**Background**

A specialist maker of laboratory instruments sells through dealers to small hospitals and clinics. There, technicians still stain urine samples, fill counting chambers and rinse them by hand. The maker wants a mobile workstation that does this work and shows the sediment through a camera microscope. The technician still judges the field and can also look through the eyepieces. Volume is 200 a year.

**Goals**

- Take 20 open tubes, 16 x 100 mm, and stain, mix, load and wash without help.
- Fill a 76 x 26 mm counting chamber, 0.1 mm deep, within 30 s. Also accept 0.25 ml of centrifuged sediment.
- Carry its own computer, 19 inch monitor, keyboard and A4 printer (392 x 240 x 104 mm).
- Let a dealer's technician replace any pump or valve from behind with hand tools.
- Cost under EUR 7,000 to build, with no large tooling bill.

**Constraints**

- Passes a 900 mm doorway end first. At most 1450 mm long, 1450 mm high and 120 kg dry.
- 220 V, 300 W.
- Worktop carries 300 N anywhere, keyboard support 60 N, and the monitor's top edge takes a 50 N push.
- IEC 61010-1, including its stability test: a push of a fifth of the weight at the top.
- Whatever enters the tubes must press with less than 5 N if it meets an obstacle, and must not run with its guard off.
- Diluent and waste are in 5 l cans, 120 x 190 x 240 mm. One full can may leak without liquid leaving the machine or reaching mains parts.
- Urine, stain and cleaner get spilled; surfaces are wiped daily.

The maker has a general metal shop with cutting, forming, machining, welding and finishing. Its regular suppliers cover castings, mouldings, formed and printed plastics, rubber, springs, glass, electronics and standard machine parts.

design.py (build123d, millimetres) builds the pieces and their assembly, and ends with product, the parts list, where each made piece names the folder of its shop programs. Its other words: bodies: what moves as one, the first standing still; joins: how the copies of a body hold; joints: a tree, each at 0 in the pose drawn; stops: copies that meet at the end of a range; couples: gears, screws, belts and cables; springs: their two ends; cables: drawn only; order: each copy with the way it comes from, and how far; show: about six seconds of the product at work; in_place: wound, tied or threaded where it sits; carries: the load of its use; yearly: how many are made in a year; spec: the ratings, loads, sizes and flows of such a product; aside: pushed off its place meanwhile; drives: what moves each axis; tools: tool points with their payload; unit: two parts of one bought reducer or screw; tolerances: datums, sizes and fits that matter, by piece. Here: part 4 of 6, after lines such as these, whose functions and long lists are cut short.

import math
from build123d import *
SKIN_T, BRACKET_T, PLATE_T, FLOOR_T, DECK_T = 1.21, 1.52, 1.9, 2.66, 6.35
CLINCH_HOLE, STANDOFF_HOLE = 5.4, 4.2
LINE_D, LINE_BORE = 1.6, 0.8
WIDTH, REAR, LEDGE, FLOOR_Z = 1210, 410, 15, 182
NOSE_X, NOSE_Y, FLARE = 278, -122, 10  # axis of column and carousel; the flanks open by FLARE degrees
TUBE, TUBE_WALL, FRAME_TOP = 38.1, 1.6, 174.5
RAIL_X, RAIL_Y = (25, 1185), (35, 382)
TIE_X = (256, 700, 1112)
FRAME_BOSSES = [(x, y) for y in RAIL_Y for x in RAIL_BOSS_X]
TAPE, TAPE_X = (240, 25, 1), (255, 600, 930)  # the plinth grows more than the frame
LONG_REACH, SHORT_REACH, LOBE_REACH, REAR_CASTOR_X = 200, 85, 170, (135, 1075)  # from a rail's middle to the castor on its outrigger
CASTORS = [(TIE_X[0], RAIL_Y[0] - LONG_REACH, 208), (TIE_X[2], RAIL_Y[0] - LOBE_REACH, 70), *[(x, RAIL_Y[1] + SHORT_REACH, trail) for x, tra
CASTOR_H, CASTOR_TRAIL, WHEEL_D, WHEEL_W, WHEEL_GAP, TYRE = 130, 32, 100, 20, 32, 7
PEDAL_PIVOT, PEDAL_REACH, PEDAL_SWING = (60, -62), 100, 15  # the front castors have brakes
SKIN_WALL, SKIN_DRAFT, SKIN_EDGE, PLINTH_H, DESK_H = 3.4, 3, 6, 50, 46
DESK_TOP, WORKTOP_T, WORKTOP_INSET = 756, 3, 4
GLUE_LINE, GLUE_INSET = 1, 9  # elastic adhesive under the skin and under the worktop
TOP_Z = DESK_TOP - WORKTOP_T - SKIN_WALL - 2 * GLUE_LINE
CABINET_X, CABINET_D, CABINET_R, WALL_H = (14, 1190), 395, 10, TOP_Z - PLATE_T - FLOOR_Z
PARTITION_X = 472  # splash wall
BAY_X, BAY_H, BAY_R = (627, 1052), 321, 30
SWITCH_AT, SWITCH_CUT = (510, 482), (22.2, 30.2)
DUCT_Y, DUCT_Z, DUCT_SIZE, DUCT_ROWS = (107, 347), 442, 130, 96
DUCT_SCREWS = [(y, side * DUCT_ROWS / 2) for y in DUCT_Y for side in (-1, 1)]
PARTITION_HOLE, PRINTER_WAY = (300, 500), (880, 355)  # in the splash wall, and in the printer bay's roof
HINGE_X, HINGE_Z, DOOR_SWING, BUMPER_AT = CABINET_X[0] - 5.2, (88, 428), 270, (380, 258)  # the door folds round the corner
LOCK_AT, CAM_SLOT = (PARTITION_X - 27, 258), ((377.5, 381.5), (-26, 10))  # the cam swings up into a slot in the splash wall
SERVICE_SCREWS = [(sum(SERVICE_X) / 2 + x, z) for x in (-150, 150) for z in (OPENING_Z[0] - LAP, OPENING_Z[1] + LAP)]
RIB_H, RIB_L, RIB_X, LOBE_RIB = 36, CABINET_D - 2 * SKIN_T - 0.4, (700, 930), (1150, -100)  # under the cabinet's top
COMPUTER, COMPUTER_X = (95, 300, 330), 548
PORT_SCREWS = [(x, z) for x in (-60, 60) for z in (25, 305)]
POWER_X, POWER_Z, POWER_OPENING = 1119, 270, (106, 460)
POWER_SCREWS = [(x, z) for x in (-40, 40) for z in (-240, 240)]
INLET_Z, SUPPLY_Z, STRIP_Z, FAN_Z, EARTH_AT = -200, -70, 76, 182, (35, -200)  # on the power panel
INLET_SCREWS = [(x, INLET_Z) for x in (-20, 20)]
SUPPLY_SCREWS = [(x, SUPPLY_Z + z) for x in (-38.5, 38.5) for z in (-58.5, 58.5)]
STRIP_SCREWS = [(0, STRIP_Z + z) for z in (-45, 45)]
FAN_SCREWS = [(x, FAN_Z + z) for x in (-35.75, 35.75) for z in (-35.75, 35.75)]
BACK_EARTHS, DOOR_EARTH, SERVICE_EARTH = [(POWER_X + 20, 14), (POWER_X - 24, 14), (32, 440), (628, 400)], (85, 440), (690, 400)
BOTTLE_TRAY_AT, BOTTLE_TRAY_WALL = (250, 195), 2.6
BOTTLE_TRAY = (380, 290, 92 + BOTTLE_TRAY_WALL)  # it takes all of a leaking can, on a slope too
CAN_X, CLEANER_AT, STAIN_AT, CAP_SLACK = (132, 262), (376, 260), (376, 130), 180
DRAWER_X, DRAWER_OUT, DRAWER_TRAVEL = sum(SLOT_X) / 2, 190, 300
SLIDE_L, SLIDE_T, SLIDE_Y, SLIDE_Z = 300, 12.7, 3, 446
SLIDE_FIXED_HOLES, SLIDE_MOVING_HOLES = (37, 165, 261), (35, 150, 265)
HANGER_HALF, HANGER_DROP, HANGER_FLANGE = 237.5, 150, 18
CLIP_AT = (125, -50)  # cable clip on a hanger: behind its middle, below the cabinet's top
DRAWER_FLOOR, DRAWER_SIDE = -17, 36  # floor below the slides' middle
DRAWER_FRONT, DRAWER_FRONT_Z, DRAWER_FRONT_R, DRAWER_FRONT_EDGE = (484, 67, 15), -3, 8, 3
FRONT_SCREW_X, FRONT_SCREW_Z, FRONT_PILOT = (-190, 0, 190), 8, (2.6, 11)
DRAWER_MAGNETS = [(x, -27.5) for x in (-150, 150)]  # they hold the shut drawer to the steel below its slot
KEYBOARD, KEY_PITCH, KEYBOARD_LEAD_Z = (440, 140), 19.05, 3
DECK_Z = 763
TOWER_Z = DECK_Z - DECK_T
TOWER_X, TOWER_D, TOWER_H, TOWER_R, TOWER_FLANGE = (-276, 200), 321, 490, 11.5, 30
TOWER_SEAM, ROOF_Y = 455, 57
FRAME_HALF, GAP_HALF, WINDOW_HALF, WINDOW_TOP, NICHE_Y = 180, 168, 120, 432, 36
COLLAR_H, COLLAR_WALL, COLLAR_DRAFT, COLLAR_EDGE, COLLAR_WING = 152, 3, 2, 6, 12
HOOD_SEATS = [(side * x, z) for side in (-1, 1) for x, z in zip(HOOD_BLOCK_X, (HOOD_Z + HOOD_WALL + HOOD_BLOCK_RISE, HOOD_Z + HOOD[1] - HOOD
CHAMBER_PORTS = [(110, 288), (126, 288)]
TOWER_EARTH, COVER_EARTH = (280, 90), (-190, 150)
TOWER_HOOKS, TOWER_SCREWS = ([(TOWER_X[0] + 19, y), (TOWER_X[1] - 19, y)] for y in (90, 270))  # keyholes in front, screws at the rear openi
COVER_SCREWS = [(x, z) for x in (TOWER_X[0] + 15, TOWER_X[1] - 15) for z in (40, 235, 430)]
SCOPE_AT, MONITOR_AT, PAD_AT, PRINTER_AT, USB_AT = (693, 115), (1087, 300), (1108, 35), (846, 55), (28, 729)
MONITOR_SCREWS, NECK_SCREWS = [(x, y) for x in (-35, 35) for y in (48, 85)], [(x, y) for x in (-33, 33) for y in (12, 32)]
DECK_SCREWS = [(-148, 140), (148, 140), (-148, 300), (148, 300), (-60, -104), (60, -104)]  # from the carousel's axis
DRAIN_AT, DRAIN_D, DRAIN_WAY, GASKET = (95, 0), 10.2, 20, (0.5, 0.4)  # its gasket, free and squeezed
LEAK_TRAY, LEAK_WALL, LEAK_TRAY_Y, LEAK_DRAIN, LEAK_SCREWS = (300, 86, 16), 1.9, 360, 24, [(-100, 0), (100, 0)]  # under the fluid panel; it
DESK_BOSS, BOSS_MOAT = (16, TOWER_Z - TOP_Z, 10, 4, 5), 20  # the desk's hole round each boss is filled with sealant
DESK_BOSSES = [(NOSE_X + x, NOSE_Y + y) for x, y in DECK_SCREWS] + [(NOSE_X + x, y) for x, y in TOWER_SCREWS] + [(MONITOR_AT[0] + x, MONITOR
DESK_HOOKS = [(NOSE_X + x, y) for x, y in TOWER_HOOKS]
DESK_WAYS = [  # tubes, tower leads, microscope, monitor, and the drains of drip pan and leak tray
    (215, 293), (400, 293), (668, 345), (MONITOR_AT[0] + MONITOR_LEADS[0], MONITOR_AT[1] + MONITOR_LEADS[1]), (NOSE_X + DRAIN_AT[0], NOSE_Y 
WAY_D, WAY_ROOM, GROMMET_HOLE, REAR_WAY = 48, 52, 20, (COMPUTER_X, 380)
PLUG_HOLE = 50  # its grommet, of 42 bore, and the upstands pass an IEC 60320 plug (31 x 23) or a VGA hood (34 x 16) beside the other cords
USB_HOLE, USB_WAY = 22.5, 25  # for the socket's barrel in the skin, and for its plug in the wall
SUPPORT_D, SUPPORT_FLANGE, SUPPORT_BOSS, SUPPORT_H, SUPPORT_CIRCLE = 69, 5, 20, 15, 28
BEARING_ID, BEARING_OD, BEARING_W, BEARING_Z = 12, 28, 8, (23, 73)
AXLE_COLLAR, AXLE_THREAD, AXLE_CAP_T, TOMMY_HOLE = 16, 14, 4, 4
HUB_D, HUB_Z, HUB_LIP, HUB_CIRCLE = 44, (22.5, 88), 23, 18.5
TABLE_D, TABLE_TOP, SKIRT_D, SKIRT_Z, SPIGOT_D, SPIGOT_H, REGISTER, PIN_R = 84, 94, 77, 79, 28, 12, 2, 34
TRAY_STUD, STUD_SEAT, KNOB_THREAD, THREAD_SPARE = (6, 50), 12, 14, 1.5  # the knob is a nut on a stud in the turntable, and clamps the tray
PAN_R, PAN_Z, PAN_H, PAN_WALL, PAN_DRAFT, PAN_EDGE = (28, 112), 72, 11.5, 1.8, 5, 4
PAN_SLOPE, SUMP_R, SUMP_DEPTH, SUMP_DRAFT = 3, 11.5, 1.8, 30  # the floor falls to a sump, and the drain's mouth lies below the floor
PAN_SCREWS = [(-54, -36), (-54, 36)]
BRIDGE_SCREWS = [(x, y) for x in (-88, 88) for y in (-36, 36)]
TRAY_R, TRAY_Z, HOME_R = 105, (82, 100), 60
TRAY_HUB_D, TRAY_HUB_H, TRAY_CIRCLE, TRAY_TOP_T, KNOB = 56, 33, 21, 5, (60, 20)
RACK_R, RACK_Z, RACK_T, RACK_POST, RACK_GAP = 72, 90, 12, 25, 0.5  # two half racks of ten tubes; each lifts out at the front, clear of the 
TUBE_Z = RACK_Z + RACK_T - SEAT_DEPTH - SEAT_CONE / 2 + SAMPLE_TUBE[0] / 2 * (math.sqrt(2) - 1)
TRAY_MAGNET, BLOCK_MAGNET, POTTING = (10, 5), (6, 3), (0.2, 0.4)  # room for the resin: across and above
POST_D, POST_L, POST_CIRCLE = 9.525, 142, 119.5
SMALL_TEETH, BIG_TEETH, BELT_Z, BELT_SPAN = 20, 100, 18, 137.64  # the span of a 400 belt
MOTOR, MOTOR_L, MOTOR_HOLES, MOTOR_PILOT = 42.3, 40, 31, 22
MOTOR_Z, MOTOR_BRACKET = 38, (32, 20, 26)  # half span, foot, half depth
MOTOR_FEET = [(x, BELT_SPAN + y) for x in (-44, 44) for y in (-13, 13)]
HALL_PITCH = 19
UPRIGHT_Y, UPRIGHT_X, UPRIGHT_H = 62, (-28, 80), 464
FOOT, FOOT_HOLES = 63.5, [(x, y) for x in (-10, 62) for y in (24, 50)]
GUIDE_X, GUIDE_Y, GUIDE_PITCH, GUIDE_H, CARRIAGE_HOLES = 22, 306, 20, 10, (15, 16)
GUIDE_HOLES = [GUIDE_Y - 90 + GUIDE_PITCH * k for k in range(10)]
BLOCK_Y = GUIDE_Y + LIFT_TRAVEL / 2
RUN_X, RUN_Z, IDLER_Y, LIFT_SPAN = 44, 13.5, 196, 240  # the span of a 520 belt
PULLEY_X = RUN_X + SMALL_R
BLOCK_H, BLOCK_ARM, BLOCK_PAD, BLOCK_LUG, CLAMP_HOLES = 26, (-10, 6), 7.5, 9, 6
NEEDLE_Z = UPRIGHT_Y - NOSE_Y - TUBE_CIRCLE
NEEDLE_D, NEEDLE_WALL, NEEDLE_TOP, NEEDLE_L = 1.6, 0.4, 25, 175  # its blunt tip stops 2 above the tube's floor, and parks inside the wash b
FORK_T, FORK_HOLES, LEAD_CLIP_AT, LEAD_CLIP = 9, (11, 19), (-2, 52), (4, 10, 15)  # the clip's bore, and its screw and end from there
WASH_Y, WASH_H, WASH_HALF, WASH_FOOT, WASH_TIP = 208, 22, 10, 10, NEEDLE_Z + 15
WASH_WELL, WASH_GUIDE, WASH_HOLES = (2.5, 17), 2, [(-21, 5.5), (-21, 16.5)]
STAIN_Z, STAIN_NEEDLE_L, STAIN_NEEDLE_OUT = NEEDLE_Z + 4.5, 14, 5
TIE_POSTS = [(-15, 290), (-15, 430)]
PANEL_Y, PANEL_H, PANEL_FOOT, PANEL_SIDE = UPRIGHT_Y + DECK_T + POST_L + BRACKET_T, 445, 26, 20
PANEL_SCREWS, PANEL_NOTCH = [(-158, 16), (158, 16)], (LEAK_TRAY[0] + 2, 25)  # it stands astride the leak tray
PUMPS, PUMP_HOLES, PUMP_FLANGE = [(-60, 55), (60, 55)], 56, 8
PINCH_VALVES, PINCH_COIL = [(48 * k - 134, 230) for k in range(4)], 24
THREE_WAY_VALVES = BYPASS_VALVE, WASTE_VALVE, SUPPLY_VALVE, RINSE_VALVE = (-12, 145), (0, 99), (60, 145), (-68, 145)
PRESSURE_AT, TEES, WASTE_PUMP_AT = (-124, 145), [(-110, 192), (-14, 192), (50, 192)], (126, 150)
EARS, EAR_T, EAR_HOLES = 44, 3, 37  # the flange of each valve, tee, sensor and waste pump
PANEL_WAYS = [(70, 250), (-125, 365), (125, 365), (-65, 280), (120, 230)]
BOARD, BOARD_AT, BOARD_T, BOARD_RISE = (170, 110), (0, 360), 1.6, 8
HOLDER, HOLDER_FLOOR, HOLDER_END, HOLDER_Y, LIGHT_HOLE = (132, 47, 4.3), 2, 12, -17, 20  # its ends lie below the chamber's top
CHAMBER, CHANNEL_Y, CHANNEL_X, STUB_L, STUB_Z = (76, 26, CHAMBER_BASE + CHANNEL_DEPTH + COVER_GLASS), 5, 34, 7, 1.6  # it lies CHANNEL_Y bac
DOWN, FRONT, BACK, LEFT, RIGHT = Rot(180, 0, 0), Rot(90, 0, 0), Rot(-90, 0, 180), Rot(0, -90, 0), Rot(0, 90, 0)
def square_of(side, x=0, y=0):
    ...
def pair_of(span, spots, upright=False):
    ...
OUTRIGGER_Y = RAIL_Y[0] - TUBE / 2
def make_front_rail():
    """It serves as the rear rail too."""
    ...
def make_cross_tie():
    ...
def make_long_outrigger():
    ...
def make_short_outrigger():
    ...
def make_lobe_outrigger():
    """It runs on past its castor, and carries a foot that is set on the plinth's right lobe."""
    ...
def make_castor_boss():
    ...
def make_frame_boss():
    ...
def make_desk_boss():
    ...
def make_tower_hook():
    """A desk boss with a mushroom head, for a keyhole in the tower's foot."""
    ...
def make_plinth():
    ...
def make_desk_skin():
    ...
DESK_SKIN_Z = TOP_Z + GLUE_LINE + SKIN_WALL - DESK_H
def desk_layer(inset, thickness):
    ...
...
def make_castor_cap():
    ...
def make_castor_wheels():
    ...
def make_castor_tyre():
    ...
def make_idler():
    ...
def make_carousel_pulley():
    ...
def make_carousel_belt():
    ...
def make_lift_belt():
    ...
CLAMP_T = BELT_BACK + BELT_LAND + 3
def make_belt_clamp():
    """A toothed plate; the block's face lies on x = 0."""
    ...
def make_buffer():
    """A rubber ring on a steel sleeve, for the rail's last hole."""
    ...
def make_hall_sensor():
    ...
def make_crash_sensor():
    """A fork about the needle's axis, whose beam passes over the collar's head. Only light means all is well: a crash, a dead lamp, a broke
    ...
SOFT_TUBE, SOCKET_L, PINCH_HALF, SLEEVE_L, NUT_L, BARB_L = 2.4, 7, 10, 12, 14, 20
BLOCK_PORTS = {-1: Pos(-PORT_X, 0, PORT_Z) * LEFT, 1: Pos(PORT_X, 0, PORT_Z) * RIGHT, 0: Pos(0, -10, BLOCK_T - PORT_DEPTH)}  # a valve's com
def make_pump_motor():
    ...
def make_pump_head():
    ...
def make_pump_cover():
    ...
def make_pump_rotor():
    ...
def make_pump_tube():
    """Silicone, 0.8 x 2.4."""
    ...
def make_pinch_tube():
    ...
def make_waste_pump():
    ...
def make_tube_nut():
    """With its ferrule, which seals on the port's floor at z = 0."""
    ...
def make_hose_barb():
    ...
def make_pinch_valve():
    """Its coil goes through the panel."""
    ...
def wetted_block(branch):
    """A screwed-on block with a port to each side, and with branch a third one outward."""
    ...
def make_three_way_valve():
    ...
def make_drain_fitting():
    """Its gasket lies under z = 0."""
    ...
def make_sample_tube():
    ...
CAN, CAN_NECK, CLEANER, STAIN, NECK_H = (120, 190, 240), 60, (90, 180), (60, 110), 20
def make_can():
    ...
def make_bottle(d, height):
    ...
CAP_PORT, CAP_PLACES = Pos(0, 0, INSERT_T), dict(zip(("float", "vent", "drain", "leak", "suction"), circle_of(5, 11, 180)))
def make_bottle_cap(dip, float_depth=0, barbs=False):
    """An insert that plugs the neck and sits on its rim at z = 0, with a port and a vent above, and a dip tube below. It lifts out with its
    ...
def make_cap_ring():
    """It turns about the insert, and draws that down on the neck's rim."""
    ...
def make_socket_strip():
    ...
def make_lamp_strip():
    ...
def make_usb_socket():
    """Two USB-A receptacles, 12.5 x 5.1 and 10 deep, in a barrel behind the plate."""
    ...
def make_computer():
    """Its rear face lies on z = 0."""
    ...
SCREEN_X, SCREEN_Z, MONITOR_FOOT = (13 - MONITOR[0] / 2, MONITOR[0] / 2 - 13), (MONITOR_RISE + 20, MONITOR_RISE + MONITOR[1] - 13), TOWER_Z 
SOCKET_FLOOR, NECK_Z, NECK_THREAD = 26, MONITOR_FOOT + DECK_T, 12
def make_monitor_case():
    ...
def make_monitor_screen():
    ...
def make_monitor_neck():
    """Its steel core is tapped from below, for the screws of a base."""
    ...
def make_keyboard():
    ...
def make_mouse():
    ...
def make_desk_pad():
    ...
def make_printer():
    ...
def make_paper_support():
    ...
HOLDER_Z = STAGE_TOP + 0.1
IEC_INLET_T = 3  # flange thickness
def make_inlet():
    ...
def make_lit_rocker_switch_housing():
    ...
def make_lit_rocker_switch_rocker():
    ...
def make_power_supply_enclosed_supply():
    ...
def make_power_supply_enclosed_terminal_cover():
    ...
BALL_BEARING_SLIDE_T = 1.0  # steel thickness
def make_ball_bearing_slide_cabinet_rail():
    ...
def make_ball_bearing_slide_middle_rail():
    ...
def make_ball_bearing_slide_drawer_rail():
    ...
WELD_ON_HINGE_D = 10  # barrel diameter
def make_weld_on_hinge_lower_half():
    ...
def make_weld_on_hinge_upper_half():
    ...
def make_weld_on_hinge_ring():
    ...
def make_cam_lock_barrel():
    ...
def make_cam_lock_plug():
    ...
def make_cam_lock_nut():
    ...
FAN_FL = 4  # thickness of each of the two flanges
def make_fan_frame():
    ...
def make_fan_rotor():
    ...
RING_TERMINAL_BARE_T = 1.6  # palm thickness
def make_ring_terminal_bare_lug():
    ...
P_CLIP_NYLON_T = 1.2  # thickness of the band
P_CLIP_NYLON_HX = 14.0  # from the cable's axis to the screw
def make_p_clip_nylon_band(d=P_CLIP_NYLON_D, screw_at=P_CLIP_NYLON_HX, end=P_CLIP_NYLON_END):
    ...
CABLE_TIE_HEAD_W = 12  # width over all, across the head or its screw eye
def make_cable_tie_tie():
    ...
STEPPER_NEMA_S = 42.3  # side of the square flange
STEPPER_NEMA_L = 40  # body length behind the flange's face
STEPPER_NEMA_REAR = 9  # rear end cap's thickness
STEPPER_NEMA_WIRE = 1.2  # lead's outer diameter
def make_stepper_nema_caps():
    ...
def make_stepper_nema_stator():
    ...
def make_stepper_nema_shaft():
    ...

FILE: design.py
def make_stepper_nema_leads():
    with BuildPart() as leads:
        with Locations(*[Location((k * STEPPER_NEMA_WIRE * 1.05, -STEPPER_NEMA_S / 2 - 5, STEPPER_NEMA_REAR * 0.6 - STEPPER_NEMA_L), (90, 0, 0)) for k in (-1.5, -0.5, 0.5, 1.5)]):
            Cylinder(STEPPER_NEMA_WIRE / 2, 14)
    return leads.part


TIMING_PULLEY_TEETH = 20  # teeth
TIMING_PULLEY_OD = 12.22  # diameter over the teeth
TIMING_PULLEY_DEPTH = 0.75  # groove depth
TIMING_PULLEY_TOP = 1.3  # groove width at the mouth
TIMING_PULLEY_BOT = 1.12  # groove width at the bottom
TIMING_PULLEY_ROUND = 0.5  # groove corner radius
TIMING_PULLEY_FACE = 7  # width between the flanges
TIMING_PULLEY_FD = 16  # flange diameter
TIMING_PULLEY_FT = 1  # flange thickness
TIMING_PULLEY_HUB = 16  # hub diameter
TIMING_PULLEY_HUBL = 7  # hub length
TIMING_PULLEY_L = 16  # length overall
TIMING_PULLEY_BORE = 5  # bore, H8
TIMING_PULLEY_KEYW = 0  # keyway width, 0 if none
TIMING_PULLEY_KEYH = 0  # keyway depth in the hub, 0 if none
TIMING_PULLEY_SCREW = 3  # set screw thread
TIMING_PULLEY_SCREWL = 5  # set screw length
TIMING_PULLEY_SOCKET = 1.5  # hexagon key across flats


def make_timing_pulley_pulley():
    with BuildSketch() as groove:
        Polygon((0.3, TIMING_PULLEY_TOP / 2), (-TIMING_PULLEY_DEPTH, TIMING_PULLEY_BOT / 2), (-TIMING_PULLEY_DEPTH, -TIMING_PULLEY_BOT / 2), (0.3, -TIMING_PULLEY_TOP / 2), align=None)
        fillet(groove.vertices().sort_by(Axis.X)[:2], TIMING_PULLEY_ROUND)
    with BuildPart() as pulley:
        with Locations((0, 0, TIMING_PULLEY_HUBL)):
            Cylinder(TIMING_PULLEY_OD / 2 - TIMING_PULLEY_DEPTH - 0.4, TIMING_PULLEY_L - TIMING_PULLEY_HUBL, align=(Align.CENTER, Align.CENTER, Align.MIN))
        with Locations((0, 0, TIMING_PULLEY_HUBL), (0, 0, TIMING_PULLEY_L - TIMING_PULLEY_FT)):
            Cylinder(TIMING_PULLEY_FD / 2, TIMING_PULLEY_FT, align=(Align.CENTER, Align.CENTER, Align.MIN))
        Cylinder(TIMING_PULLEY_HUB / 2, TIMING_PULLEY_HUBL, align=(Align.CENTER, Align.CENTER, Align.MIN))
        Cylinder(TIMING_PULLEY_BORE / 2, 3 * TIMING_PULLEY_L, mode=Mode.SUBTRACT)
        if TIMING_PULLEY_KEYW:
            with Locations((TIMING_PULLEY_BORE / 4 + TIMING_PULLEY_KEYH / 2, 0, 0)):
                Box(TIMING_PULLEY_BORE / 2 + TIMING_PULLEY_KEYH, TIMING_PULLEY_KEYW, 3 * TIMING_PULLEY_L, mode=Mode.SUBTRACT)
        for turn in (0, 90):  # threaded holes for the set screws
            with Locations(Location((0, 0, TIMING_PULLEY_HUBL / 2), (0, 0, turn)) * Location((0, 0, 0), (0, 90, 0))):
                Cylinder(TIMING_PULLEY_SCREW / 2 + 0.03, TIMING_PULLEY_HUB, align=(Align.CENTER, Align.CENTER, Align.MIN), mode=Mode.SUBTRACT)
        with BuildSketch(Plane.XY.offset(TIMING_PULLEY_HUBL + TIMING_PULLEY_FT)):
            Circle(TIMING_PULLEY_OD / 2)
            Circle(TIMING_PULLEY_OD / 2 - TIMING_PULLEY_DEPTH - 0.4, mode=Mode.SUBTRACT)
            with PolarLocations(TIMING_PULLEY_OD / 2, TIMING_PULLEY_TEETH):
                add(groove.sketch, mode=Mode.SUBTRACT)
        extrude(amount=TIMING_PULLEY_FACE)
    return pulley.part


def make_timing_pulley_set_screws():
    with BuildPart() as screws:
        for turn, start in ((0, TIMING_PULLEY_BORE / 2 + TIMING_PULLEY_KEYH), (90, TIMING_PULLEY_BORE / 2)):  # one bears on the key, if any, the other on the shaft
            with BuildSketch(Plane(Location((0, 0, TIMING_PULLEY_HUBL / 2), (0, 0, turn)) * Location((start, 0, 0), (0, 90, 0)))):
                Circle(TIMING_PULLEY_SCREW / 2)
            extrude(amount=TIMING_PULLEY_SCREWL)
            with BuildSketch(Plane(Location((0, 0, TIMING_PULLEY_HUBL / 2), (0, 0, turn)) * Location((start + TIMING_PULLEY_SCREWL, 0, 0), (0, 90, 0)))):
                RegularPolygon(TIMING_PULLEY_SOCKET / 2, 6, major_radius=False)
            extrude(amount=-TIMING_PULLEY_SCREWL / 2, mode=Mode.SUBTRACT)
    return screws.part


PROFILE_RAIL_L = 200  # rail length; cut to order
PROFILE_RAIL_WR = 9  # rail width
PROFILE_RAIL_HR = 6.5  # rail height
PROFILE_RAIL_WAIST = 7.4  # rail width between the ball tracks
PROFILE_RAIL_PITCH = 20  # rail holes' pitch
PROFILE_RAIL_END = 5  # least distance from a rail hole to the rail's end
PROFILE_RAIL_HOLE = 3.5  # rail's screw hole
PROFILE_RAIL_HEAD = 6  # counterbore diameter
PROFILE_RAIL_SINK = 3.5  # counterbore depth
PROFILE_RAIL_H = 10  # height from the rail's underside to the carriage's top
PROFILE_RAIL_GAP = 2  # carriage's height above the rail's underside
PROFILE_RAIL_W = 20  # carriage width
PROFILE_RAIL_BODY = 20  # carriage width below the flange; W where it has none
PROFILE_RAIL_FLANGE = 3  # flange thickness
PROFILE_RAIL_LC = 39.9  # carriage length over its end caps
PROFILE_RAIL_LB = 29.9  # length of its steel block
PROFILE_RAIL_BX = 16  # carriage holes' pitch along the rail
PROFILE_RAIL_BY = 15  # carriage holes' pitch across
PROFILE_RAIL_TH = 3  # carriage holes' thread
PROFILE_RAIL_DEEP = 3  # carriage holes' thread depth


def profile_rail_helper(length, play):  # the rail's section, grown by the play, drawn along x
    w, n, h = PROFILE_RAIL_WR / 2 + play, PROFILE_RAIL_WAIST / 2 + play, PROFILE_RAIL_HR
    with BuildPart() as bar:
        with BuildSketch(Plane.YZ):
            with BuildLine():
                Polyline((0, -play), (w, -play), (w, h * 0.45), (n, h * 0.58), (n, h * 0.68), (w, h * 0.8), (w, h * 0.95 + play), (w - h * 0.05, h + play), (0, h + play), close=True)
            make_face()
            mirror(about=Plane.YZ)
        extrude(amount=length / 2, both=True)
    return bar.part


def make_profile_rail_rail():
    count = int((PROFILE_RAIL_L - 2 * PROFILE_RAIL_END) // PROFILE_RAIL_PITCH) + 1
    with BuildPart() as rail:
        add(profile_rail_helper(PROFILE_RAIL_L, 0))
        with Locations((0, 0, PROFILE_RAIL_HR)):
            with GridLocations(PROFILE_RAIL_PITCH, 1, count, 1):
                CounterBoreHole(PROFILE_RAIL_HOLE / 2, PROFILE_RAIL_HEAD / 2, PROFILE_RAIL_SINK)
    return rail.part


def make_profile_rail_carriage():
    with BuildPart() as carriage:
        with Locations((0, 0, PROFILE_RAIL_H)):
            Box(PROFILE_RAIL_LB, PROFILE_RAIL_BODY, PROFILE_RAIL_H - PROFILE_RAIL_GAP, align=(Align.CENTER, Align.CENTER, Align.MAX))
            Box(PROFILE_RAIL_LB, PROFILE_RAIL_W, PROFILE_RAIL_FLANGE, align=(Align.CENTER, Align.CENTER, Align.MAX))
        chamfer(carriage.edges().filter_by(Axis.X).group_by(Axis.Z)[-1], PROFILE_RAIL_H * 0.02)
        with Locations((0, 0, PROFILE_RAIL_GAP)):  # the plastic end caps, a little smaller than the block
            Box(PROFILE_RAIL_LC, PROFILE_RAIL_BODY * 0.97, (PROFILE_RAIL_H - PROFILE_RAIL_GAP) * 0.95, align=(Align.CENTER, Align.CENTER, Align.MIN))
        with Locations((PROFILE_RAIL_LC / 2 - PROFILE_RAIL_H * 0.04, 0, PROFILE_RAIL_GAP), (PROFILE_RAIL_H * 0.04 - PROFILE_RAIL_LC / 2, 0, PROFILE_RAIL_GAP)):  # the line between cap and end seal
            Box(0.3, PROFILE_RAIL_W, PROFILE_RAIL_H, align=(Align.CENTER, Align.CENTER, Align.MIN), mode=Mode.SUBTRACT)
            Box(0.3, PROFILE_RAIL_BODY * 0.94, (PROFILE_RAIL_H - PROFILE_RAIL_GAP) * 0.92, align=(Align.CENTER, Align.CENTER, Align.MIN))
        add(profile_rail_helper(PROFILE_RAIL_LC, 0.15), mode=Mode.SUBTRACT)
        with Locations((0, 0, PROFILE_RAIL_H - PROFILE_RAIL_DEEP / 2)):
            with GridLocations(PROFILE_RAIL_BX, PROFILE_RAIL_BY, 2, 2):
                Cylinder(PROFILE_RAIL_TH / 2, PROFILE_RAIL_DEEP, mode=Mode.SUBTRACT)
    return carriage.part


# Where everything stands

CABINET = Pos(0, 0, FLOOR_Z)
TOWER = Pos(NOSE_X, 0, TOWER_Z)
DECK = Pos(NOSE_X, NOSE_Y, DECK_Z)
LIFT = Pos(NOSE_X, UPRIGHT_Y, DECK_Z) * FRONT
BLOCK = LIFT * Pos(0, BLOCK_Y, 0)
NEEDLE = BLOCK * Pos(0, BLOCK_H / 2, NEEDLE_Z) * BACK
BLOCK_CLIP = BLOCK * Location(Plane((LEAD_CLIP_AT[0], BLOCK_H / 2, LEAD_CLIP_AT[1]), x_dir=(0, 0, -1), z_dir=(0, 1, 0)))
WASH = LIFT * Pos(0, WASH_Y, 0)
PAN = DECK * PAN_SEAT
LEAK = DECK * Pos(0, LEAK_TRAY_Y, 0)
SUMPS = [PAN * Pos(*DRAIN_AT, -SUMP_DEPTH), LEAK * Pos(0, LEAK_DRAIN, -SUMP_DEPTH)]
DRAINS = [place * Pos(0, 0, wall + GASKET[1]) for place, wall in zip(SUMPS, (PAN_WALL, LEAK_WALL))]
PAN_SEATS = [PAN * Pos(x, y, PAN_WALL) for x, y in PAN_SCREWS] + [LEAK * Pos(x, y, LEAK_WALL) for x, y in LEAK_SCREWS]
RACKS = [DECK * Pos(0, 0, RACK_Z) * Rot(0, 0, turn) for turn in RACK_TURNS]
PANEL = Pos(NOSE_X, PANEL_Y, DECK_Z) * BACK
POWER = Pos(POWER_X, CABINET_D, FLOOR_Z + POWER_Z) * BACK
PORTS = Pos(COMPUTER_X, CABINET_D, FLOOR_Z) * BACK
REAR_WALL = CABINET * Pos(0, CABINET_D, 0)
HINGES = [REAR_WALL * Pos(HINGE_X, WELD_ON_HINGE_D / 2, z) * FRONT for z in HINGE_Z]
LOCK = REAR_WALL * Pos(LOCK_AT[0], PLATE_T, LOCK_AT[1]) * Rot(-90, 0, 0)
FAN = POWER * Pos(0, FAN_Z, 0) * DOWN * Rot(0, 0, 90)
DRAWER = Pos(DRAWER_X, -DRAWER_OUT, FLOOR_Z + SLIDE_Z)
SIDES = [Pos(-HANGER_HALF, 0, 0), Pos(HANGER_HALF, 0, 0) * Rot(0, 180, 0)]
SLIDES = [Pos(DRAWER_X, SLIDE_Y, FLOOR_Z + SLIDE_Z) * side for side in SIDES]
MIDDLE_RAILS, RUNNERS = ([Pos(0, -out, 0) * slide for slide in SLIDES] for out in (DRAWER_OUT / 2, DRAWER_OUT))
CLIP_SEATS = [CABINET * Location(Plane((DRAWER_X + side * (HANGER_HALF + BRACKET_T), SLIDE_Y + HANGER_L / 2 + CLIP_AT[0], WALL_H + CLIP_AT[1]), x_dir=(0, 0, 1), z_dir=(side, 0, 0))) for side in (-1, 1)]
CLIPS, CLIP_LEGS = [seat * Pos(-P_CLIP_NYLON_HX, 0, 0) for seat in CLIP_SEATS], 2 * P_CLIP_NYLON_T + 0.2
RAIL_TURN = Location(Plane((0, 0, 0), x_dir=(0, -1, 0), z_dir=(1, 0, 0)))
SWITCH = CABINET * Pos(SWITCH_AT[0], 0, SWITCH_AT[1]) * FRONT * Rot(0, 0, 90)
SUPPLY = POWER * Pos(0, SUPPLY_Z, 0) * DOWN * Rot(0, 0, 90)
DUCT = Pos(CABINET_X[1] - SKIN_T, 0, FLOOR_Z + DUCT_Z)
USB = Pos(WIDTH + 0.1 - (USB_AT[1] - DESK_SKIN_Z) * math.tan(math.radians(SKIN_DRAFT)), *USB_AT) * Rot(0, 90 - SKIN_DRAFT, 0)
SCOPE = Pos(*SCOPE_AT, DESK_TOP)
SCREEN = Pos(*MONITOR_AT, DESK_TOP)
SWIVELS = [Pos(x, y, CASTOR_H) * Rot(0, 0, way) for x, y, way in CASTORS]
WHEELS = [swivel * Pos(CASTOR_TRAIL, 0, WHEEL_D / 2 - CASTOR_H) * FRONT for swivel in SWIVELS]
PEDALS = [swivel * Pos(PEDAL_PIVOT[0], 0, PEDAL_PIVOT[1]) for swivel in SWIVELS[:2]]
STEPPERS = [DECK * Pos(0, BELT_SPAN, MOTOR_Z) * Rot(0, 180, 90), LIFT * Pos(PULLEY_X, LIFT_MOTOR_Y, -DECK_T) * Rot(0, 0, 90)]
PULLEY_MIDDLE = TIMING_PULLEY_HUBL + TIMING_PULLEY_FT + TIMING_PULLEY_FACE / 2
PULLEYS = [STEPPERS[0] * Pos(0, 0, MOTOR_Z - BELT_Z - PULLEY_MIDDLE), STEPPERS[1] * Pos(0, 0, DECK_T + RUN_Z - PULLEY_MIDDLE)]
HOOD_BLOCKS = [TOWER * Pos(x, 0, z) * FRONT * Rot(0, 0, 180 * (z > WINDOW_TOP)) for x, z in HOOD_SEATS]
BOTTLES_Z = FLOOR_Z + BOTTLE_TRAY_WALL
DILUENT_CAP, WASTE_CAP = (Pos(x, BOTTLE_TRAY_AT[1] + CAN_NECK, BOTTLES_Z + CAN[2] + NECK_H) for x in CAN_X)
CLEANER_CAP, STAIN_CAP = (Pos(*place, BOTTLES_Z + height + NECK_H) for place, (_, height) in ((CLEANER_AT, CLEANER), (STAIN_AT, STAIN)))
CAPS = [DILUENT_CAP, WASTE_CAP, CLEANER_CAP, STAIN_CAP]
PANEL_PORTS = [(place, side) for side in BLOCK_PORTS for place in (*THREE_WAY_VALVES, *TEES, PRESSURE_AT) if side or place != PRESSURE_AT]
CHAMBER_SEAT = SCOPE * Pos(0, CHANNEL_Y, HOLDER_Z + HOLDER_FLOOR)
STUB_ENDS = [CHAMBER_SEAT * Pos(end * (CHAMBER[0] / 2 + STUB_L), side * CHANNEL_Y, STUB_Z) * (RIGHT if end > 0 else LEFT) for end in (-1, 1) for side in (-1, 1)]
EARTHS = {  # each stud's place, its sheet, and the ways that its lugs point
    **{name: (REAR_WALL * Pos(x, 0, z) * FRONT, SKIN_T, ways) for name, (x, z), ways in zip(("inlet", "right", "left", "middle"), BACK_EARTHS, ((0,), (0, 180), (-90, 90), (90,)))},
    "power panel": (POWER * Pos(*EARTH_AT, BRACKET_T) * DOWN, BRACKET_T, (90, -90)),
    "door": (REAR_WALL * Pos(DOOR_EARTH[0], PLATE_T, DOOR_EARTH[1]) * FRONT, PLATE_T, (-90,)),
    "service cover": (REAR_WALL * Pos(SERVICE_EARTH[0], SKIN_T, SERVICE_EARTH[1]) * FRONT, SKIN_T, (90,)),
    "tower": (TOWER * Pos(TOWER_X[0], *TOWER_EARTH) * RIGHT, SKIN_T, (0, 180)),
    "tower cover": (TOWER * Pos(COVER_EARTH[0], TOWER_D + SKIN_T, COVER_EARTH[1]) * FRONT, SKIN_T, (90,)),
}
LUGS = {(name, k): stud * Pos(0, 0, t + k * RING_TERMINAL_BARE_T) * Rot(0, 0, turn) for name, (stud, t, ways) in EARTHS.items() for k, turn in enumerate(ways)}
LUG_TOPS = [LUGS[name, len(ways) - 1] * Pos(0, 0, RING_TERMINAL_BARE_T) for name, (_, _, ways) in EARTHS.items()]
POST_TOP = POST_L + COLLAR_WALL
PROBE_Z = -4


def at(frame, spots, z=0, turn=Rot()):
    return [frame * Pos(x, y, z) * turn for x, y in spots]


def spot(frame, x=0, y=0, z=0):
    return [round(v, 3) for v in (frame * Pos(x, y, z)).position]


def way(frame, x=0, y=0, z=1):
    return [round(v, 5) for v in (frame * Pos(x, y, z)).position - frame.position]


if __name__ == "__main__":
    m3x5, m3x6, m3x8, m3x12, m4x8, m5x16 = (make_button_screw(*size) for size in ((3, 5), (3, 6), (3, 8), (3, 12), (4, 8), (5, 16)))
    cap3x10, cap3x16, cap4x8, cap4x12 = (make_cap_screw(*size) for size in ((3, 10), (3, 16), (4, 8), (4, 12)))
    flat3x16 = make_countersunk_screw(3, 16)
    clinch, tapping, post, sensor = make_clinch_nut(), make_tapping_screw(), make_post(), make_hall_sensor()
    tube_nut, tube_sleeve, small_magnet = make_tube_nut(), ring(LINE_D, 3, -SLEEVE_L / 2, SLEEVE_L / 2), ring(0, BLOCK_MAGNET[0], 0, BLOCK_MAGNET[1])

    def copies(piece, places):
        return [place * piece for place in places]

    assembly = Compound(children=[
        Pos(RAIL_X[0], RAIL_Y[0], FRAME_TOP) * make_front_rail(),  # Front rail-1
        Pos(RAIL_X[0], RAIL_Y[1], FRAME_TOP) * make_front_rail(),  # Rear rail-1
        *copies(make_cross_tie(), [Pos(x, RAIL_Y[0] + TUBE / 2, FRAME_TOP) * Rot(0, 0, 90) for x in TIE_X]),  # Cross tie
        Pos(TIE_X[0], OUTRIGGER_Y, FRAME_TOP) * Rot(0, 0, -90) * make_long_outrigger(),  # Long outrigger-1
        Pos(TIE_X[2], OUTRIGGER_Y, FRAME_TOP) * Rot(0, 0, -90) * make_lobe_outrigger(),  # Lobe outrigger-1
        *copies(make_short_outrigger(), [Pos(x, RAIL_Y[1] + TUBE / 2, FRAME_TOP) * Rot(0, 0, 90) for x in REAR_CASTOR_X]),  # Short outrigger
        *copies(make_castor_boss(), at(Pos(), [c[:2] for c in CASTORS], FRAME_TOP - TUBE, DOWN)),  # Castor boss
        *copies(make_frame_boss(), at(Pos(), FRAME_BOSSES, FRAME_TOP)),  # Frame boss
        *copies(make_castor_stem(), SWIVELS[2:]),  # Castor stem
        *copies(make_castor_body(), SWIVELS[2:]),  # Castor body
        *copies(make_castor_cap(), SWIVELS[2:]),  # Castor cap
        *copies(make_castor_wheels(), WHEELS[2:]),  # Castor wheels
        *copies(make_castor_tyre(), [wheel * side for wheel in WHEELS[2:] for side in (Rot(), DOWN)]),  # Castor tyre
        *copies(make_castor_stem(), SWIVELS[:2]),  # Braked castor stem
        *copies(make_castor_body(True), SWIVELS[:2]),  # Braked castor body
        *copies(make_castor_cap(), SWIVELS[:2]),  # Braked castor cap
        *copies(make_castor_pedal(), PEDALS),  # Braked castor pedal
        *copies(make_castor_wheels(), WHEELS[:2]),  # Braked castor wheels
        *copies(make_castor_tyre(), [wheel * side for wheel in WHEELS[:2] for side in (Rot(), DOWN)]),  # Braked castor tyre
        *copies(make_foam_tape(), [Pos(x, y, FRAME_TOP) for y in RAIL_Y for x in TAPE_X]),  # Foam tape
        Pos(0, 0, FRAME_TOP + TAPE[2] + SKIN_WALL - PLINTH_H) * make_plinth(),  # Plinth-1

        CABINET * make_cabinet_floor(),  # Cabinet floor-1
        CABINET * make_cabinet_front(),  # Cabinet front-1
        CABINET * make_cabinet_left(),  # Cabinet left wall-1
        CABINET * Pos(NOSE_X, 0, 0) * make_column(),  # Column-1
        CABINET * make_cabinet_back(),  # Cabinet back-1
        CABINET * Pos(PARTITION_X, 0, 0) * make_partition(),  # Partition-1
        CABINET * make_bay_liner(),  # Bay liner-1
        Pos(0, 0, TOP_Z) * make_cabinet_top(),  # Cabinet top-1

        *copies(make_slide_hanger(), [CABINET * Pos(DRAWER_X + side * (HANGER_HALF + BRACKET_T), SLIDE_Y + HANGER_L / 2, WALL_H) * Rot(0, 0, 90 + 90 * side) for side in (-1, 1)]),  # Slide hanger
        *copies(make_desk_rib(), at(CABINET, [(x, (CABINET_D - RIB_L) / 2) for x in RIB_X] + [LOBE_RIB], WALL_H)),  # Desk rib
        *copies(make_desk_boss(), at(Pos(), DESK_BOSSES, TOP_Z)),  # Desk boss
        *copies(make_tower_hook(), at(Pos(), DESK_HOOKS, TOP_Z)),  # Tower hook
        *copies(clinch, [CABINET * Pos(x, CABINET_D - SKIN_T, z) * FRONT for x, z in BACK_NUTS]),  # Back nut
        *copies(clinch, [slide * Pos(-BRACKET_T, y, 0) * LEFT for slide in SLIDES for y in SLIDE_FIXED_HOLES]),  # Hanger nut
        *copies(ring(6.4, 12, 0, 1.6), at(CABINET, FRAME_BOSSES)),  # Frame washer
        *copies(make_button_screw(6, 16), at(CABINET, FRAME_BOSSES, 1.6)),  # Frame screw
        Pos(0, 0, DESK_SKIN_Z) * make_desk_skin(),  # Desk skin-1
        *copies(desk_layer(GLUE_INSET, GLUE_LINE), [Pos(0, 0, z) for z in (TOP_Z, DESK_SKIN_Z + DESK_H)]),  # Desk adhesive
        Pos(0, 0, DESK_TOP - WORKTOP_T) * make_worktop(),  # Worktop-1
        USB * make_usb_socket(),  # USB socket-1
        Pos(CABINET_X[1], *USB_AT) * RIGHT * make_grommet(USB_WAY, 2),  # USB grommet-1
        SWITCH * make_lit_rocker_switch_housing(),  # Mains switch-1
        SWITCH * make_lit_rocker_switch_rocker(),  # Mains rocker-1
        DUCT * make_cable_duct(),  # Cable duct-1
        *copies(clinch, [DUCT * Pos(-SKIN_T, y, z) * LEFT for y, z in DUCT_SCREWS]),  # Duct nut
        *copies(m4x8, [DUCT * Pos(SKIN_T, y, z) * RIGHT for y, z in DUCT_SCREWS]),  # Duct screw
        *copies(make_grommet(GROMMET_HOLE, 1.5), [CABINET * Pos(PARTITION_X + SKIN_T, *PARTITION_HOLE) * RIGHT, DRAWER * Pos(0, SLIDE_L, KEYBOARD_LEAD_Z) * BACK]),  # Cabinet grommet
        CABINET * Pos(*PRINTER_WAY, BAY_H + SKIN_T) * make_grommet(PLUG_HOLE, 1.5),  # Printer grommet-1
        *copies(make_cable_upstand(), at(Pos(), DESK_WAYS, TOP_Z)),  # Cable upstand
        *copies(ring(DESK_BOSS[0], BOSS_MOAT, 0, DESK_TOP - TOP_Z), at(Pos(), DESK_BOSSES + DESK_HOOKS, TOP_Z)),  # Boss sealant
        REAR_WALL * Pos(REAR_WAY[0], 0, REAR_WAY[1]) * BACK * make_grommet(PLUG_HOLE, 1.5),  # Rear grommet-1
        REAR_WALL * Pos(REAR_WAY[0], -1.5 - 2.2 - CABLE_TIE_HEAD_W / 2, REAR_WAY[1]) * make_cable_tie_tie(),  # Cable tie-1
        *copies(clinch, [seat * Pos(0, 0, -BRACKET_T) * DOWN for seat in CLIP_SEATS]),  # Clip nut
        *copies(make_p_clip_nylon_band(), CLIPS),  # Cable clip
        *copies(ring(4.3, 9, 0, 0.8), [seat * Pos(0, 0, CLIP_LEGS) for seat in CLIP_SEATS]),  # Clip washer
        *copies(m4x8, [seat * Pos(0, 0, CLIP_LEGS + 0.8) for seat in CLIP_SEATS]),  # Clip screw

        REAR_WALL * make_door(),  # Door-1
        *copies(make_weld_on_hinge_lower_half(), HINGES),  # Hinge pin half
        *copies(make_weld_on_hinge_ring(), HINGES),  # Hinge ring
        *copies(make_weld_on_hinge_upper_half(), HINGES),  # Hinge door half
        LOCK * make_cam_lock_barrel(),  # Lock barrel-1
        LOCK * make_cam_lock_nut(),  # Lock nut-1
        LOCK * Rot(0, 0, 90) * make_cam_lock_plug(),  # Lock plug-1
        REAR_WALL * Pos(BUMPER_AT[0], PLATE_T, BUMPER_AT[1]) * FRONT * make_bumper(),  # Door bumper-1
        REAR_WALL * make_service_cover(),  # Service cover-1
        *copies(m4x8, [REAR_WALL * Pos(x, SKIN_T, z) * BACK for x, z in SERVICE_SCREWS]),  # Service cover screw
        POWER * make_power_panel(),  # Power panel-1
        POWER * Pos(0, INLET_Z, BRACKET_T) * make_inlet(),  # Mains inlet-1
        *copies(make_countersunk_screw(3, 12), at(POWER, INLET_SCREWS, BRACKET_T + IEC_INLET_T)),  # Inlet screw
        *copies(make_nut(3, 5.5, 2.4, 1.6), at(POWER, INLET_SCREWS, 0, DOWN)),  # Inlet nut
        SUPPLY * make_power_supply_enclosed_supply(),  # Power supply-1
        SUPPLY * make_power_supply_enclosed_terminal_cover(),  # Terminal cover-1
        POWER * Pos(0, STRIP_Z, 0) * make_socket_strip(),  # Socket strip-1
        FAN * make_fan_frame(),  # Fan frame-1
        FAN * make_fan_rotor(),  # Fan rotor-1
        *copies(make_button_screw(4, 12), at(POWER, FAN_SCREWS, BRACKET_T)),  # Fan screw
        *copies(make_nut(4, 7, 3.2, 1.8), at(POWER, FAN_SCREWS, -FAN_FL, DOWN)),  # Fan nut
        *copies(make_button_screw(3, 3), at(POWER, SUPPLY_SCREWS, BRACKET_T)),  # Supply screw
        *copies(make_button_screw(4, 10), at(POWER, STRIP_SCREWS, BRACKET_T)),  # Socket strip screw
        *copies(m4x8, at(POWER, POWER_SCREWS, BRACKET_T)),  # Power panel screw
        *copies(ring(0, 4, 0, 10), [stud for stud, _, _ in EARTHS.values()]),  # Earth stud
        *copies(make_ring_terminal_bare_lug(), LUGS.values()),  # Earth terminal
        *copies(ring(4.3, 9, 0, 0.5), LUG_TOPS),  # Earth washer
        *copies(make_nut(4, 7, 3.2), [top * Pos(0, 0, 0.5) for top in LUG_TOPS]),  # Earth nut
        PORTS * make_computer(),  # Computer-1
        PORTS * make_port_cover(),  # Port cover-1
        *copies(m4x8, at(PORTS, COMPUTER_SCREWS, BRACKET_T)),  # Computer screw
        *copies(m4x8, at(PORTS, PORT_SCREWS, BRACKET_T)),  # Port cover screw
        CABINET * Pos(*BOTTLE_TRAY_AT, BOTTLE_TRAY[2]) * DOWN * make_bottle_tray(),  # Bottle tray-1
        *copies(make_can(), [Pos(x, BOTTLE_TRAY_AT[1], BOTTLES_Z) for x in CAN_X]),  # Can
        Pos(*CLEANER_AT, BOTTLES_Z) * make_bottle(*CLEANER),  # Cleaner bottle-1
        Pos(*STAIN_AT, BOTTLES_Z) * make_bottle(*STAIN),  # Stain bottle-1
        DILUENT_CAP * make_bottle_cap(CAN[2] + 12, CAN[2]),  # Diluent cap-1
        WASTE_CAP * make_bottle_cap(30, 80, barbs=True),  # Waste cap-1
        CLEANER_CAP * make_bottle_cap(CLEANER[1] + 12, CLEANER[1]),  # Cleaner cap with level sensor-1
        STAIN_CAP * make_bottle_cap(STAIN[1] + 12),  # Stain cap-1
        *copies(make_cap_ring(), CAPS),  # Cap ring
        *copies(tube_nut, [cap * CAP_PORT for cap in CAPS]),  # Cap tube nut

        *copies(make_ball_bearing_slide_cabinet_rail(), [slide * RAIL_TURN for slide in SLIDES]),  # Slide cabinet rail
        *copies(make_ball_bearing_slide_middle_rail(), [rail * RAIL_TURN for rail in MIDDLE_RAILS]),  # Slide middle rail
        *copies(make_ball_bearing_slide_drawer_rail(), [runner * RAIL_TURN for runner in RUNNERS]),  # Slide drawer rail
        *copies(make_slide_screw(), [slide * Pos(BALL_BEARING_SLIDE_T, y, 0) * RIGHT for slide in SLIDES for y in SLIDE_FIXED_HOLES]),  # Hanger screw
        *copies(make_slide_screw(), [runner * Pos(SLIDE_T - BALL_BEARING_SLIDE_T, y, 0) * LEFT for runner in RUNNERS for y in SLIDE_MOVING_HOLES]),  # Drawer screw, thread lock
        *copies(clinch, [runner * Pos(SLIDE_T + SKIN_T, y, 0) * RIGHT for runner in RUNNERS for y in SLIDE_MOVING_HOLES]),  # Drawer nut
        DRAWER * make_drawer_tray(),  # Drawer tray-1
        DRAWER * Pos(0, 0, DRAWER_FRONT_Z) * FRONT * make_drawer_front(),  # Drawer front-1
        *copies(small_magnet, at(DRAWER * Pos(0, 0, DRAWER_FRONT_Z) * FRONT, DRAWER_MAGNETS)),  # Drawer magnet
        *copies(tapping, [DRAWER * Pos(x, SKIN_T, FRONT_SCREW_Z) * BACK for x in FRONT_SCREW_X]),  # Drawer front screw
        DRAWER * Pos(0, 112, DRAWER_FLOOR + SKIN_T) * make_keyboard(),  # Keyboard-1
        DRAWER * Pos(130, 250, DRAWER_FLOOR + SKIN_T) * make_mouse(),  # Mouse-1
        CABINET * Pos(*PRINTER_AT) * make_printer(),  # Printer-1
        CABINET * Pos(*PRINTER_AT) * make_paper_support(),  # Paper support-1
        Pos(*PAD_AT, DESK_TOP) * make_desk_pad(),  # Desk pad-1
        SCREEN * make_monitor_neck(),  # Monitor neck-1
        SCREEN * make_monitor_case(),  # Monitor case-1
        SCREEN * make_monitor_screen(),  # Monitor screen-1
        SCREEN * Pos(0, 0, MONITOR_FOOT) * make_monitor_foot(),  # Monitor foot-1
        *copies(make_countersunk_screw(4, 16), at(SCREEN, NECK_SCREWS, MONITOR_FOOT, DOWN)),  # Monitor neck screw
        *copies(ring(5.3, 10, 0, 1), at(SCREEN, MONITOR_SCREWS, NECK_Z)),  # Monitor washer
        *copies(m5x16, at(SCREEN, MONITOR_SCREWS, NECK_Z + 1)),  # Monitor screw

        DECK * make_deck(),  # Deck-1
        *copies(m5x16, at(DECK, DECK_SCREWS)),  # Deck screw
        DECK * make_support(),  # Axle support-1
        *copies(make_cap_screw(4, 10), at(DECK, SUPPORT_SCREWS, SUPPORT_FLANGE)),  # Support screw
        DECK * Pos(0, 0, SUPPORT_H) * make_axle(),  # Axle-1
        *copies(ring(BEARING_ID, 17.1, 0, BEARING_W), [DECK * Pos(0, 0, z) for z in BEARING_Z]),  # Bearing inner ring
        *copies(ring(17.7, BEARING_OD, 0, BEARING_W), [DECK * Pos(0, 0, z) for z in BEARING_Z]),  # Bearing outer ring
        DECK * Pos(0, 0, BEARING_Z[0] + BEARING_W) * make_inner_spacer(),  # Inner spacer-1
        DECK * Pos(0, 0, BEARING_Z[0] + BEARING_W) * make_outer_spacer(),  # Outer spacer-1
        DECK * Pos(0, 0, BEARING_Z[1] + BEARING_W) * make_axle_cap(),  # Axle cap-1
        DECK * Pos(0, 0, BEARING_Z[1] + BEARING_W + AXLE_CAP_T) * make_countersunk_screw(5, 12),  # Axle screw, thread lock-1
        DECK * Pos(0, 0, HUB_Z[0]) * make_bearing_hub(),  # Bearing hub-1
        DECK * Pos(0, 0, BELT_Z) * make_carousel_pulley(),  # Carousel pulley-1
        *copies(cap3x16, at(DECK, HUB_SCREWS, BELT_Z - 4.5, DOWN)),  # Pulley screw
        DECK * Pos(0, 0, BELT_Z) * Rot(0, 0, 90) * make_carousel_belt(),  # Carousel belt-1
        DECK * Pos(0, BELT_SPAN, 0) * make_motor_bracket(),  # Motor bracket-1
        *copies(cap4x8, at(DECK, MOTOR_FEET, BRACKET_T)),  # Bracket screw, thread lock
        *copies(make_stepper_nema_caps(), STEPPERS),  # Stepper caps
        *copies(make_stepper_nema_stator(), STEPPERS),  # Stepper stator
        *copies(make_stepper_nema_shaft(), STEPPERS),  # Stepper shaft
        *copies(make_stepper_nema_leads(), STEPPERS),  # Stepper leads
        *copies(make_timing_pulley_pulley(), PULLEYS),  # Motor pulley
        *copies(make_timing_pulley_set_screws(), PULLEYS),  # Motor pulley set screws
        *copies(m3x5, at(STEPPERS[0], square_of(MOTOR_HOLES), BRACKET_T)),  # Carousel motor screw, thread lock
        DECK * make_bridge(),  # Pan bridge-1
        *copies(cap4x8, at(DECK, BRIDGE_SCREWS, PLATE_T)),  # Bridge screw
        *copies(ring(3, STANDOFF_HOLE, 0, 4), at(PAN, pair_of(HALL_PITCH, TRAY_PROBES), 0, DOWN)),  # Probe standoff
        *copies(sensor, at(PAN, TRAY_PROBES, PROBE_Z, DOWN)),  # Carousel home sensor
        *copies(m3x6, at(PAN, pair_of(HALL_PITCH, TRAY_PROBES), PROBE_Z - 3, DOWN)),  # Carousel sensor screw
        PAN * Pos(0, 0, PAN_H) * DOWN * make_drip_pan(),  # Drip pan-1
        *copies(make_clinch_nut(3), at(PAN, PAN_SCREWS, -PLATE_T, DOWN)),  # Pan nut
        LEAK * Pos(0, 0, LEAK_TRAY[2]) * DOWN * make_leak_tray(),  # Leak tray-1
        *copies(ring(3, 8, 0, 1), PAN_SEATS),  # Pan washer
        *copies(m3x8, [seat * Pos(0, 0, 1) for seat in PAN_SEATS]),  # Pan screw
        *copies(ring(10, 14, -GASKET[0] / 2, GASKET[0] / 2), [drain * Pos(0, 0, -GASKET[1] / 2) for drain in DRAINS]),  # Drain gasket
        *copies(make_drain_fitting(), DRAINS),  # Drain fitting
        *copies(make_nut(10, 13, 4), [place * DOWN for place in SUMPS]),  # Drain nut
        DECK * Pos(0, 0, HUB_Z[1]) * make_turntable(),  # Turntable-1
        *copies(make_countersunk_screw(3, 12), at(DECK, HUB_SCREWS, TABLE_TOP)),  # Turntable screw
        DECK * Pos(0, PIN_R, HUB_Z[1] - REGISTER) * make_drive_pin(),  # Drive pin-1
        DECK * Pos(0, 0, TABLE_TOP + SPIGOT_H - STUD_SEAT + THREAD_SPARE + TRAY_STUD[1]) * make_tray_stud(),  # Tray stud, thread lock-1
        *copies(post, at(DECK, POSTS) + at(LIFT, TIE_POSTS, -DECK_T, DOWN)),  # Post
        *copies(flat3x16, at(DECK, POSTS, -DECK_T, DOWN)),  # Post screw
        DECK * Pos(0, 0, TRAY_Z[0]) * make_tray_base(),  # Tray base-1
        *copies(ring(0, TRAY_MAGNET[0], 0, TRAY_MAGNET[1]), at(DECK, TRAY_MAGNETS, TRAY_Z[0] + POTTING[1])),  # Tray magnet
        DECK * Pos(0, 0, TRAY_Z[1]) * make_tray_hub(),  # Tray hub-1
        *copies(flat3x16, at(DECK, TRAY_SCREWS, TABLE_TOP, DOWN)),  # Tray base screw
        DECK * Pos(0, 0, TRAY_Z[1] + TRAY_HUB_H) * make_tray_knob(),  # Tray knob-1
        *copies(make_rack_base(), RACKS),  # Rack base
        *copies(make_rack_post(), at(DECK, TRAY_FOOT_HOLES, RACK_Z + RACK_T)),  # Rack post
        *copies(cap3x16, at(DECK, TRAY_FOOT_HOLES, RACK_Z, DOWN)),  # Rack screw
        *copies(make_tray_top(), [rack * Pos(0, 0, RACK_T + RACK_POST) for rack in RACKS]),  # Tray top
        *copies(m3x12, at(DECK, TRAY_FOOT_HOLES, RACK_Z + RACK_T + RACK_POST + TRAY_TOP_T)),  # Tray top screw
        *copies(make_sample_tube(), [place for rack in RACKS for place in at(rack, RACK_PLACES, TUBE_Z - RACK_Z)]),  # Sample tube

        LIFT * make_upright(),  # Upright-1
        DECK * Pos(0, FOOT_Y, 0) * make_upright_foot(),  # Upright foot-1
        *copies(cap4x12, at(DECK * Pos(0, FOOT_Y, 0), FOOT_HOLES, DECK_T)),  # Foot screw
        *copies(cap4x12, at(LIFT, FOOT_HOLES, -2 * DECK_T, DOWN)),  # Upright screw
        LIFT * Pos(GUIDE_X, GUIDE_Y, 0) * Rot(0, 0, 90) * make_profile_rail_rail(),  # Guide rail-1
        BLOCK * Pos(GUIDE_X, 0, 0) * Rot(0, 0, 90) * make_profile_rail_carriage(),  # Guide carriage-1
        *copies(make_cap_screw(3, 8), at(LIFT, [(GUIDE_X, y) for y in GUIDE_HOLES[1:-1]], 3)),  # Guide screw
        *copies(make_buffer(), at(LIFT, [(GUIDE_X, y) for y in GUIDE_HOLES[::9]])),  # Buffer
        *copies(cap3x16, at(LIFT, [(GUIDE_X, y) for y in GUIDE_HOLES[::9]], 11)),  # Buffer screw
        *copies(cap3x10, at(STEPPERS[1], square_of(MOTOR_HOLES), DECK_T)),  # Lift motor screw
        LIFT * Pos(PULLEY_X, IDLER_Y, 0) * make_idler_shaft(),  # Idler shaft-1
        LIFT * Pos(PULLEY_X, IDLER_Y, RUN_Z) * make_idler(),  # Idler-1
        LIFT * Pos(PULLEY_X, IDLER_Y, IDLER_SHAFT["groove"][0] + 0.025) * make_e_clip(),  # Idler clip-1
        LIFT * Pos(PULLEY_X, IDLER_Y, -DECK_T) * DOWN * ring(5.3, 10, 0, 1),  # Idler washer-1
        LIFT * Pos(PULLEY_X, IDLER_Y, -DECK_T - 1) * DOWN * make_nut(5, 8, 4.7, 1.5),  # Idler nut-1
        LIFT * Pos(PULLEY_X, IDLER_Y, RUN_Z) * Rot(0, 0, 90) * make_lift_belt(),  # Lift belt-1
        BLOCK * make_needle_block(),  # Needle block-1
        *copies(cap3x10, at(BLOCK, BLOCK_HOLES, GUIDE_H + BLOCK_PAD)),  # Block screw
        BLOCK * Pos(0, 0, GUIDE_H + POTTING[1]) * small_magnet,  # Block magnet-1
        BLOCK * Pos(BLOCK_FACE, 0, RUN_Z) * make_belt_clamp(),  # Belt clamp-1
        *copies(m3x12, [BLOCK * Pos(BLOCK_FACE + CLAMP_T, y, z) * RIGHT for y, z in CLAMP_TAPS]),  # Clamp screw
        BLOCK * Pos(0, NEEDLE_TOP, NEEDLE_Z) * BACK * make_sample_needle(),  # Sample needle-1
        BLOCK * Pos(0, NEEDLE_TOP, NEEDLE_Z) * BACK * tube_sleeve,  # Needle sleeve-1
        NEEDLE * make_needle_collar(),  # Needle collar-1
        NEEDLE * Pos(0, 0, -COLLAR_GROOVE) * make_needle_spring(),  # Needle spring-1
        NEEDLE * Pos(0, 0, -COLLAR_GROOVE) * DOWN * make_e_clip(),  # Needle clip-1
        NEEDLE * make_crash_sensor(),  # Crash sensor-1
        *copies(make_button_screw(3, 16), at(NEEDLE, [(0, -back) for back in FORK_HOLES], FORK_T)),  # Crash sensor screw
        BLOCK_CLIP * make_p_clip_nylon_band(*LEAD_CLIP),  # Lead clip-1
        BLOCK_CLIP * Pos(LEAD_CLIP[1], 0, CLIP_LEGS) * make_button_screw(4, 12),  # Lead clip screw-1
        WASH * make_wash_block(),  # Wash block-1
        *copies(cap3x16, at(WASH, WASH_HOLES, WASH_FOOT)),  # Wash block screw
        *copies(tube_nut, [WASH * WASH_PORTS[port] for port in ("rinse", "stain")]),  # Wash tube nut
        WASH * WASH_PORTS["suction"] * make_hose_barb(),  # Suction barb-1
        WASH * Pos(0, STAIN_NEEDLE_L - STAIN_NEEDLE_OUT, STAIN_Z) * BACK * make_stain_needle(),  # Stain needle-1
        *copies(sensor, at(LIFT, LIFT_PROBES, 0, Rot(0, 0, 90))),  # Lift home sensor
        *copies(m3x8, at(LIFT, pair_of(HALL_PITCH, LIFT_PROBES, True), 3)),  # Lift sensor screw
        *copies(cap3x16, at(LIFT, TIE_POSTS)),  # Tie screw

        PANEL * make_fluid_panel(),  # Fluid panel-1

        *copies(cap4x8, [PANEL * Pos(x, BRACKET_T, z) * BACK for x, z in PANEL_SCREWS]),  # Fluid panel screw, thread lock
        *copies(m3x8, at(PANEL, [(-x, y) for x, y in TIE_POSTS])),  # Panel tie screw
        *copies(make_pump_motor(), at(PANEL, PUMPS)),  # Pump motor
        *copies(make_pump_head(), at(PANEL, PUMPS)),  # Pump head
        *copies(make_pump_rotor(), at(PANEL, PUMPS)),  # Pump rotor
        *copies(make_pump_tube(), at(PANEL, PUMPS)),  # Pump tube
        *copies(make_pump_cover(), at(PANEL, PUMPS)),  # Pump cover
        *copies(make_pinch_valve(), at(PANEL, PINCH_VALVES)),  # Pinch valve
        *copies(make_three_way_valve(), at(PANEL, THREE_WAY_VALVES)),  # Three-port valve
        *copies(wetted_block(True), at(PANEL, TEES)),  # Tee
        PANEL * Pos(*PRESSURE_AT) * wetted_block(False),  # Pressure sensor-1
        *copies(tube_nut, [PANEL * Pos(*place) * BLOCK_PORTS[side] for place, side in PANEL_PORTS]),  # Tube nut
        PANEL * Pos(*WASTE_PUMP_AT) * make_waste_pump(),  # Waste pump-1
        *copies(make_clinch_nut(3), at(PANEL, PANEL_NUTS, -BRACKET_T, DOWN)),  # Panel nut
        *copies(m3x12, at(PANEL, PUMP_SCREWS, PUMP_FLANGE)),  # Pump screw
        *copies(m3x8, at(PANEL, PINCH_SCREWS, EAR_T)),  # Pinch valve screw
        *copies(make_pinch_tube(), at(PANEL, PINCH_VALVES)),  # Pinch tube
        *copies(m3x8, at(PANEL, FLUID_SCREWS, EAR_T)),  # Fluid part screw
        *copies(make_grommet(GROMMET_HOLE, 1.5), at(PANEL, PANEL_WAYS)),  # Panel grommet
        *copies(ring(3, STANDOFF_HOLE, 0, BOARD_RISE), at(PANEL, STANDOFFS, -BRACKET_T)),  # Board standoff
        PANEL * Pos(*BOARD_AT, BOARD_RISE - BRACKET_T) * make_control_board(),  # Control board-1
        *copies(m3x6, at(PANEL, STANDOFFS, BOARD_RISE - BRACKET_T + BOARD_T)),  # Board screw

        TOWER * make_tower_shell(),  # Tower shell-1
        TOWER * make_tower_left(),  # Tower left wall-1
        TOWER * Pos(TOWER_X[0] + SKIN_T, 0, TOWER_SEAM) * make_seam_strip(),  # Seam strip-1
        TOWER * make_left_cheek(),  # Left cheek-1
        TOWER * make_right_cheek(),  # Right cheek-1
        TOWER * make_hood_frame(),  # Hood frame-1
        TOWER * make_niche(),  # Niche-1
        *copies(make_button_screw(5, 10), at(TOWER, TOWER_SCREWS, SKIN_T)),  # Tower screw
        *copies(clinch, [TOWER * Pos(x, TOWER_D - SKIN_T, z) * FRONT for x, z in COVER_SCREWS]),  # Cover nut
        TOWER * Pos(0, TOWER_D, 0) * make_tower_cover(),  # Tower cover-1
        *copies(m4x8, [TOWER * Pos(x, TOWER_D + SKIN_T, z) * BACK for x, z in COVER_SCREWS]),  # Cover screw
        *copies(make_grommet(8, 1), [TOWER * Pos(TOWER_X[1] - (SKIN_T - 1) / 2, y, z) * RIGHT for y, z in CHAMBER_PORTS]),  # Tube grommet
        TOWER * make_lamp_strip(),  # Status lamp strip-1
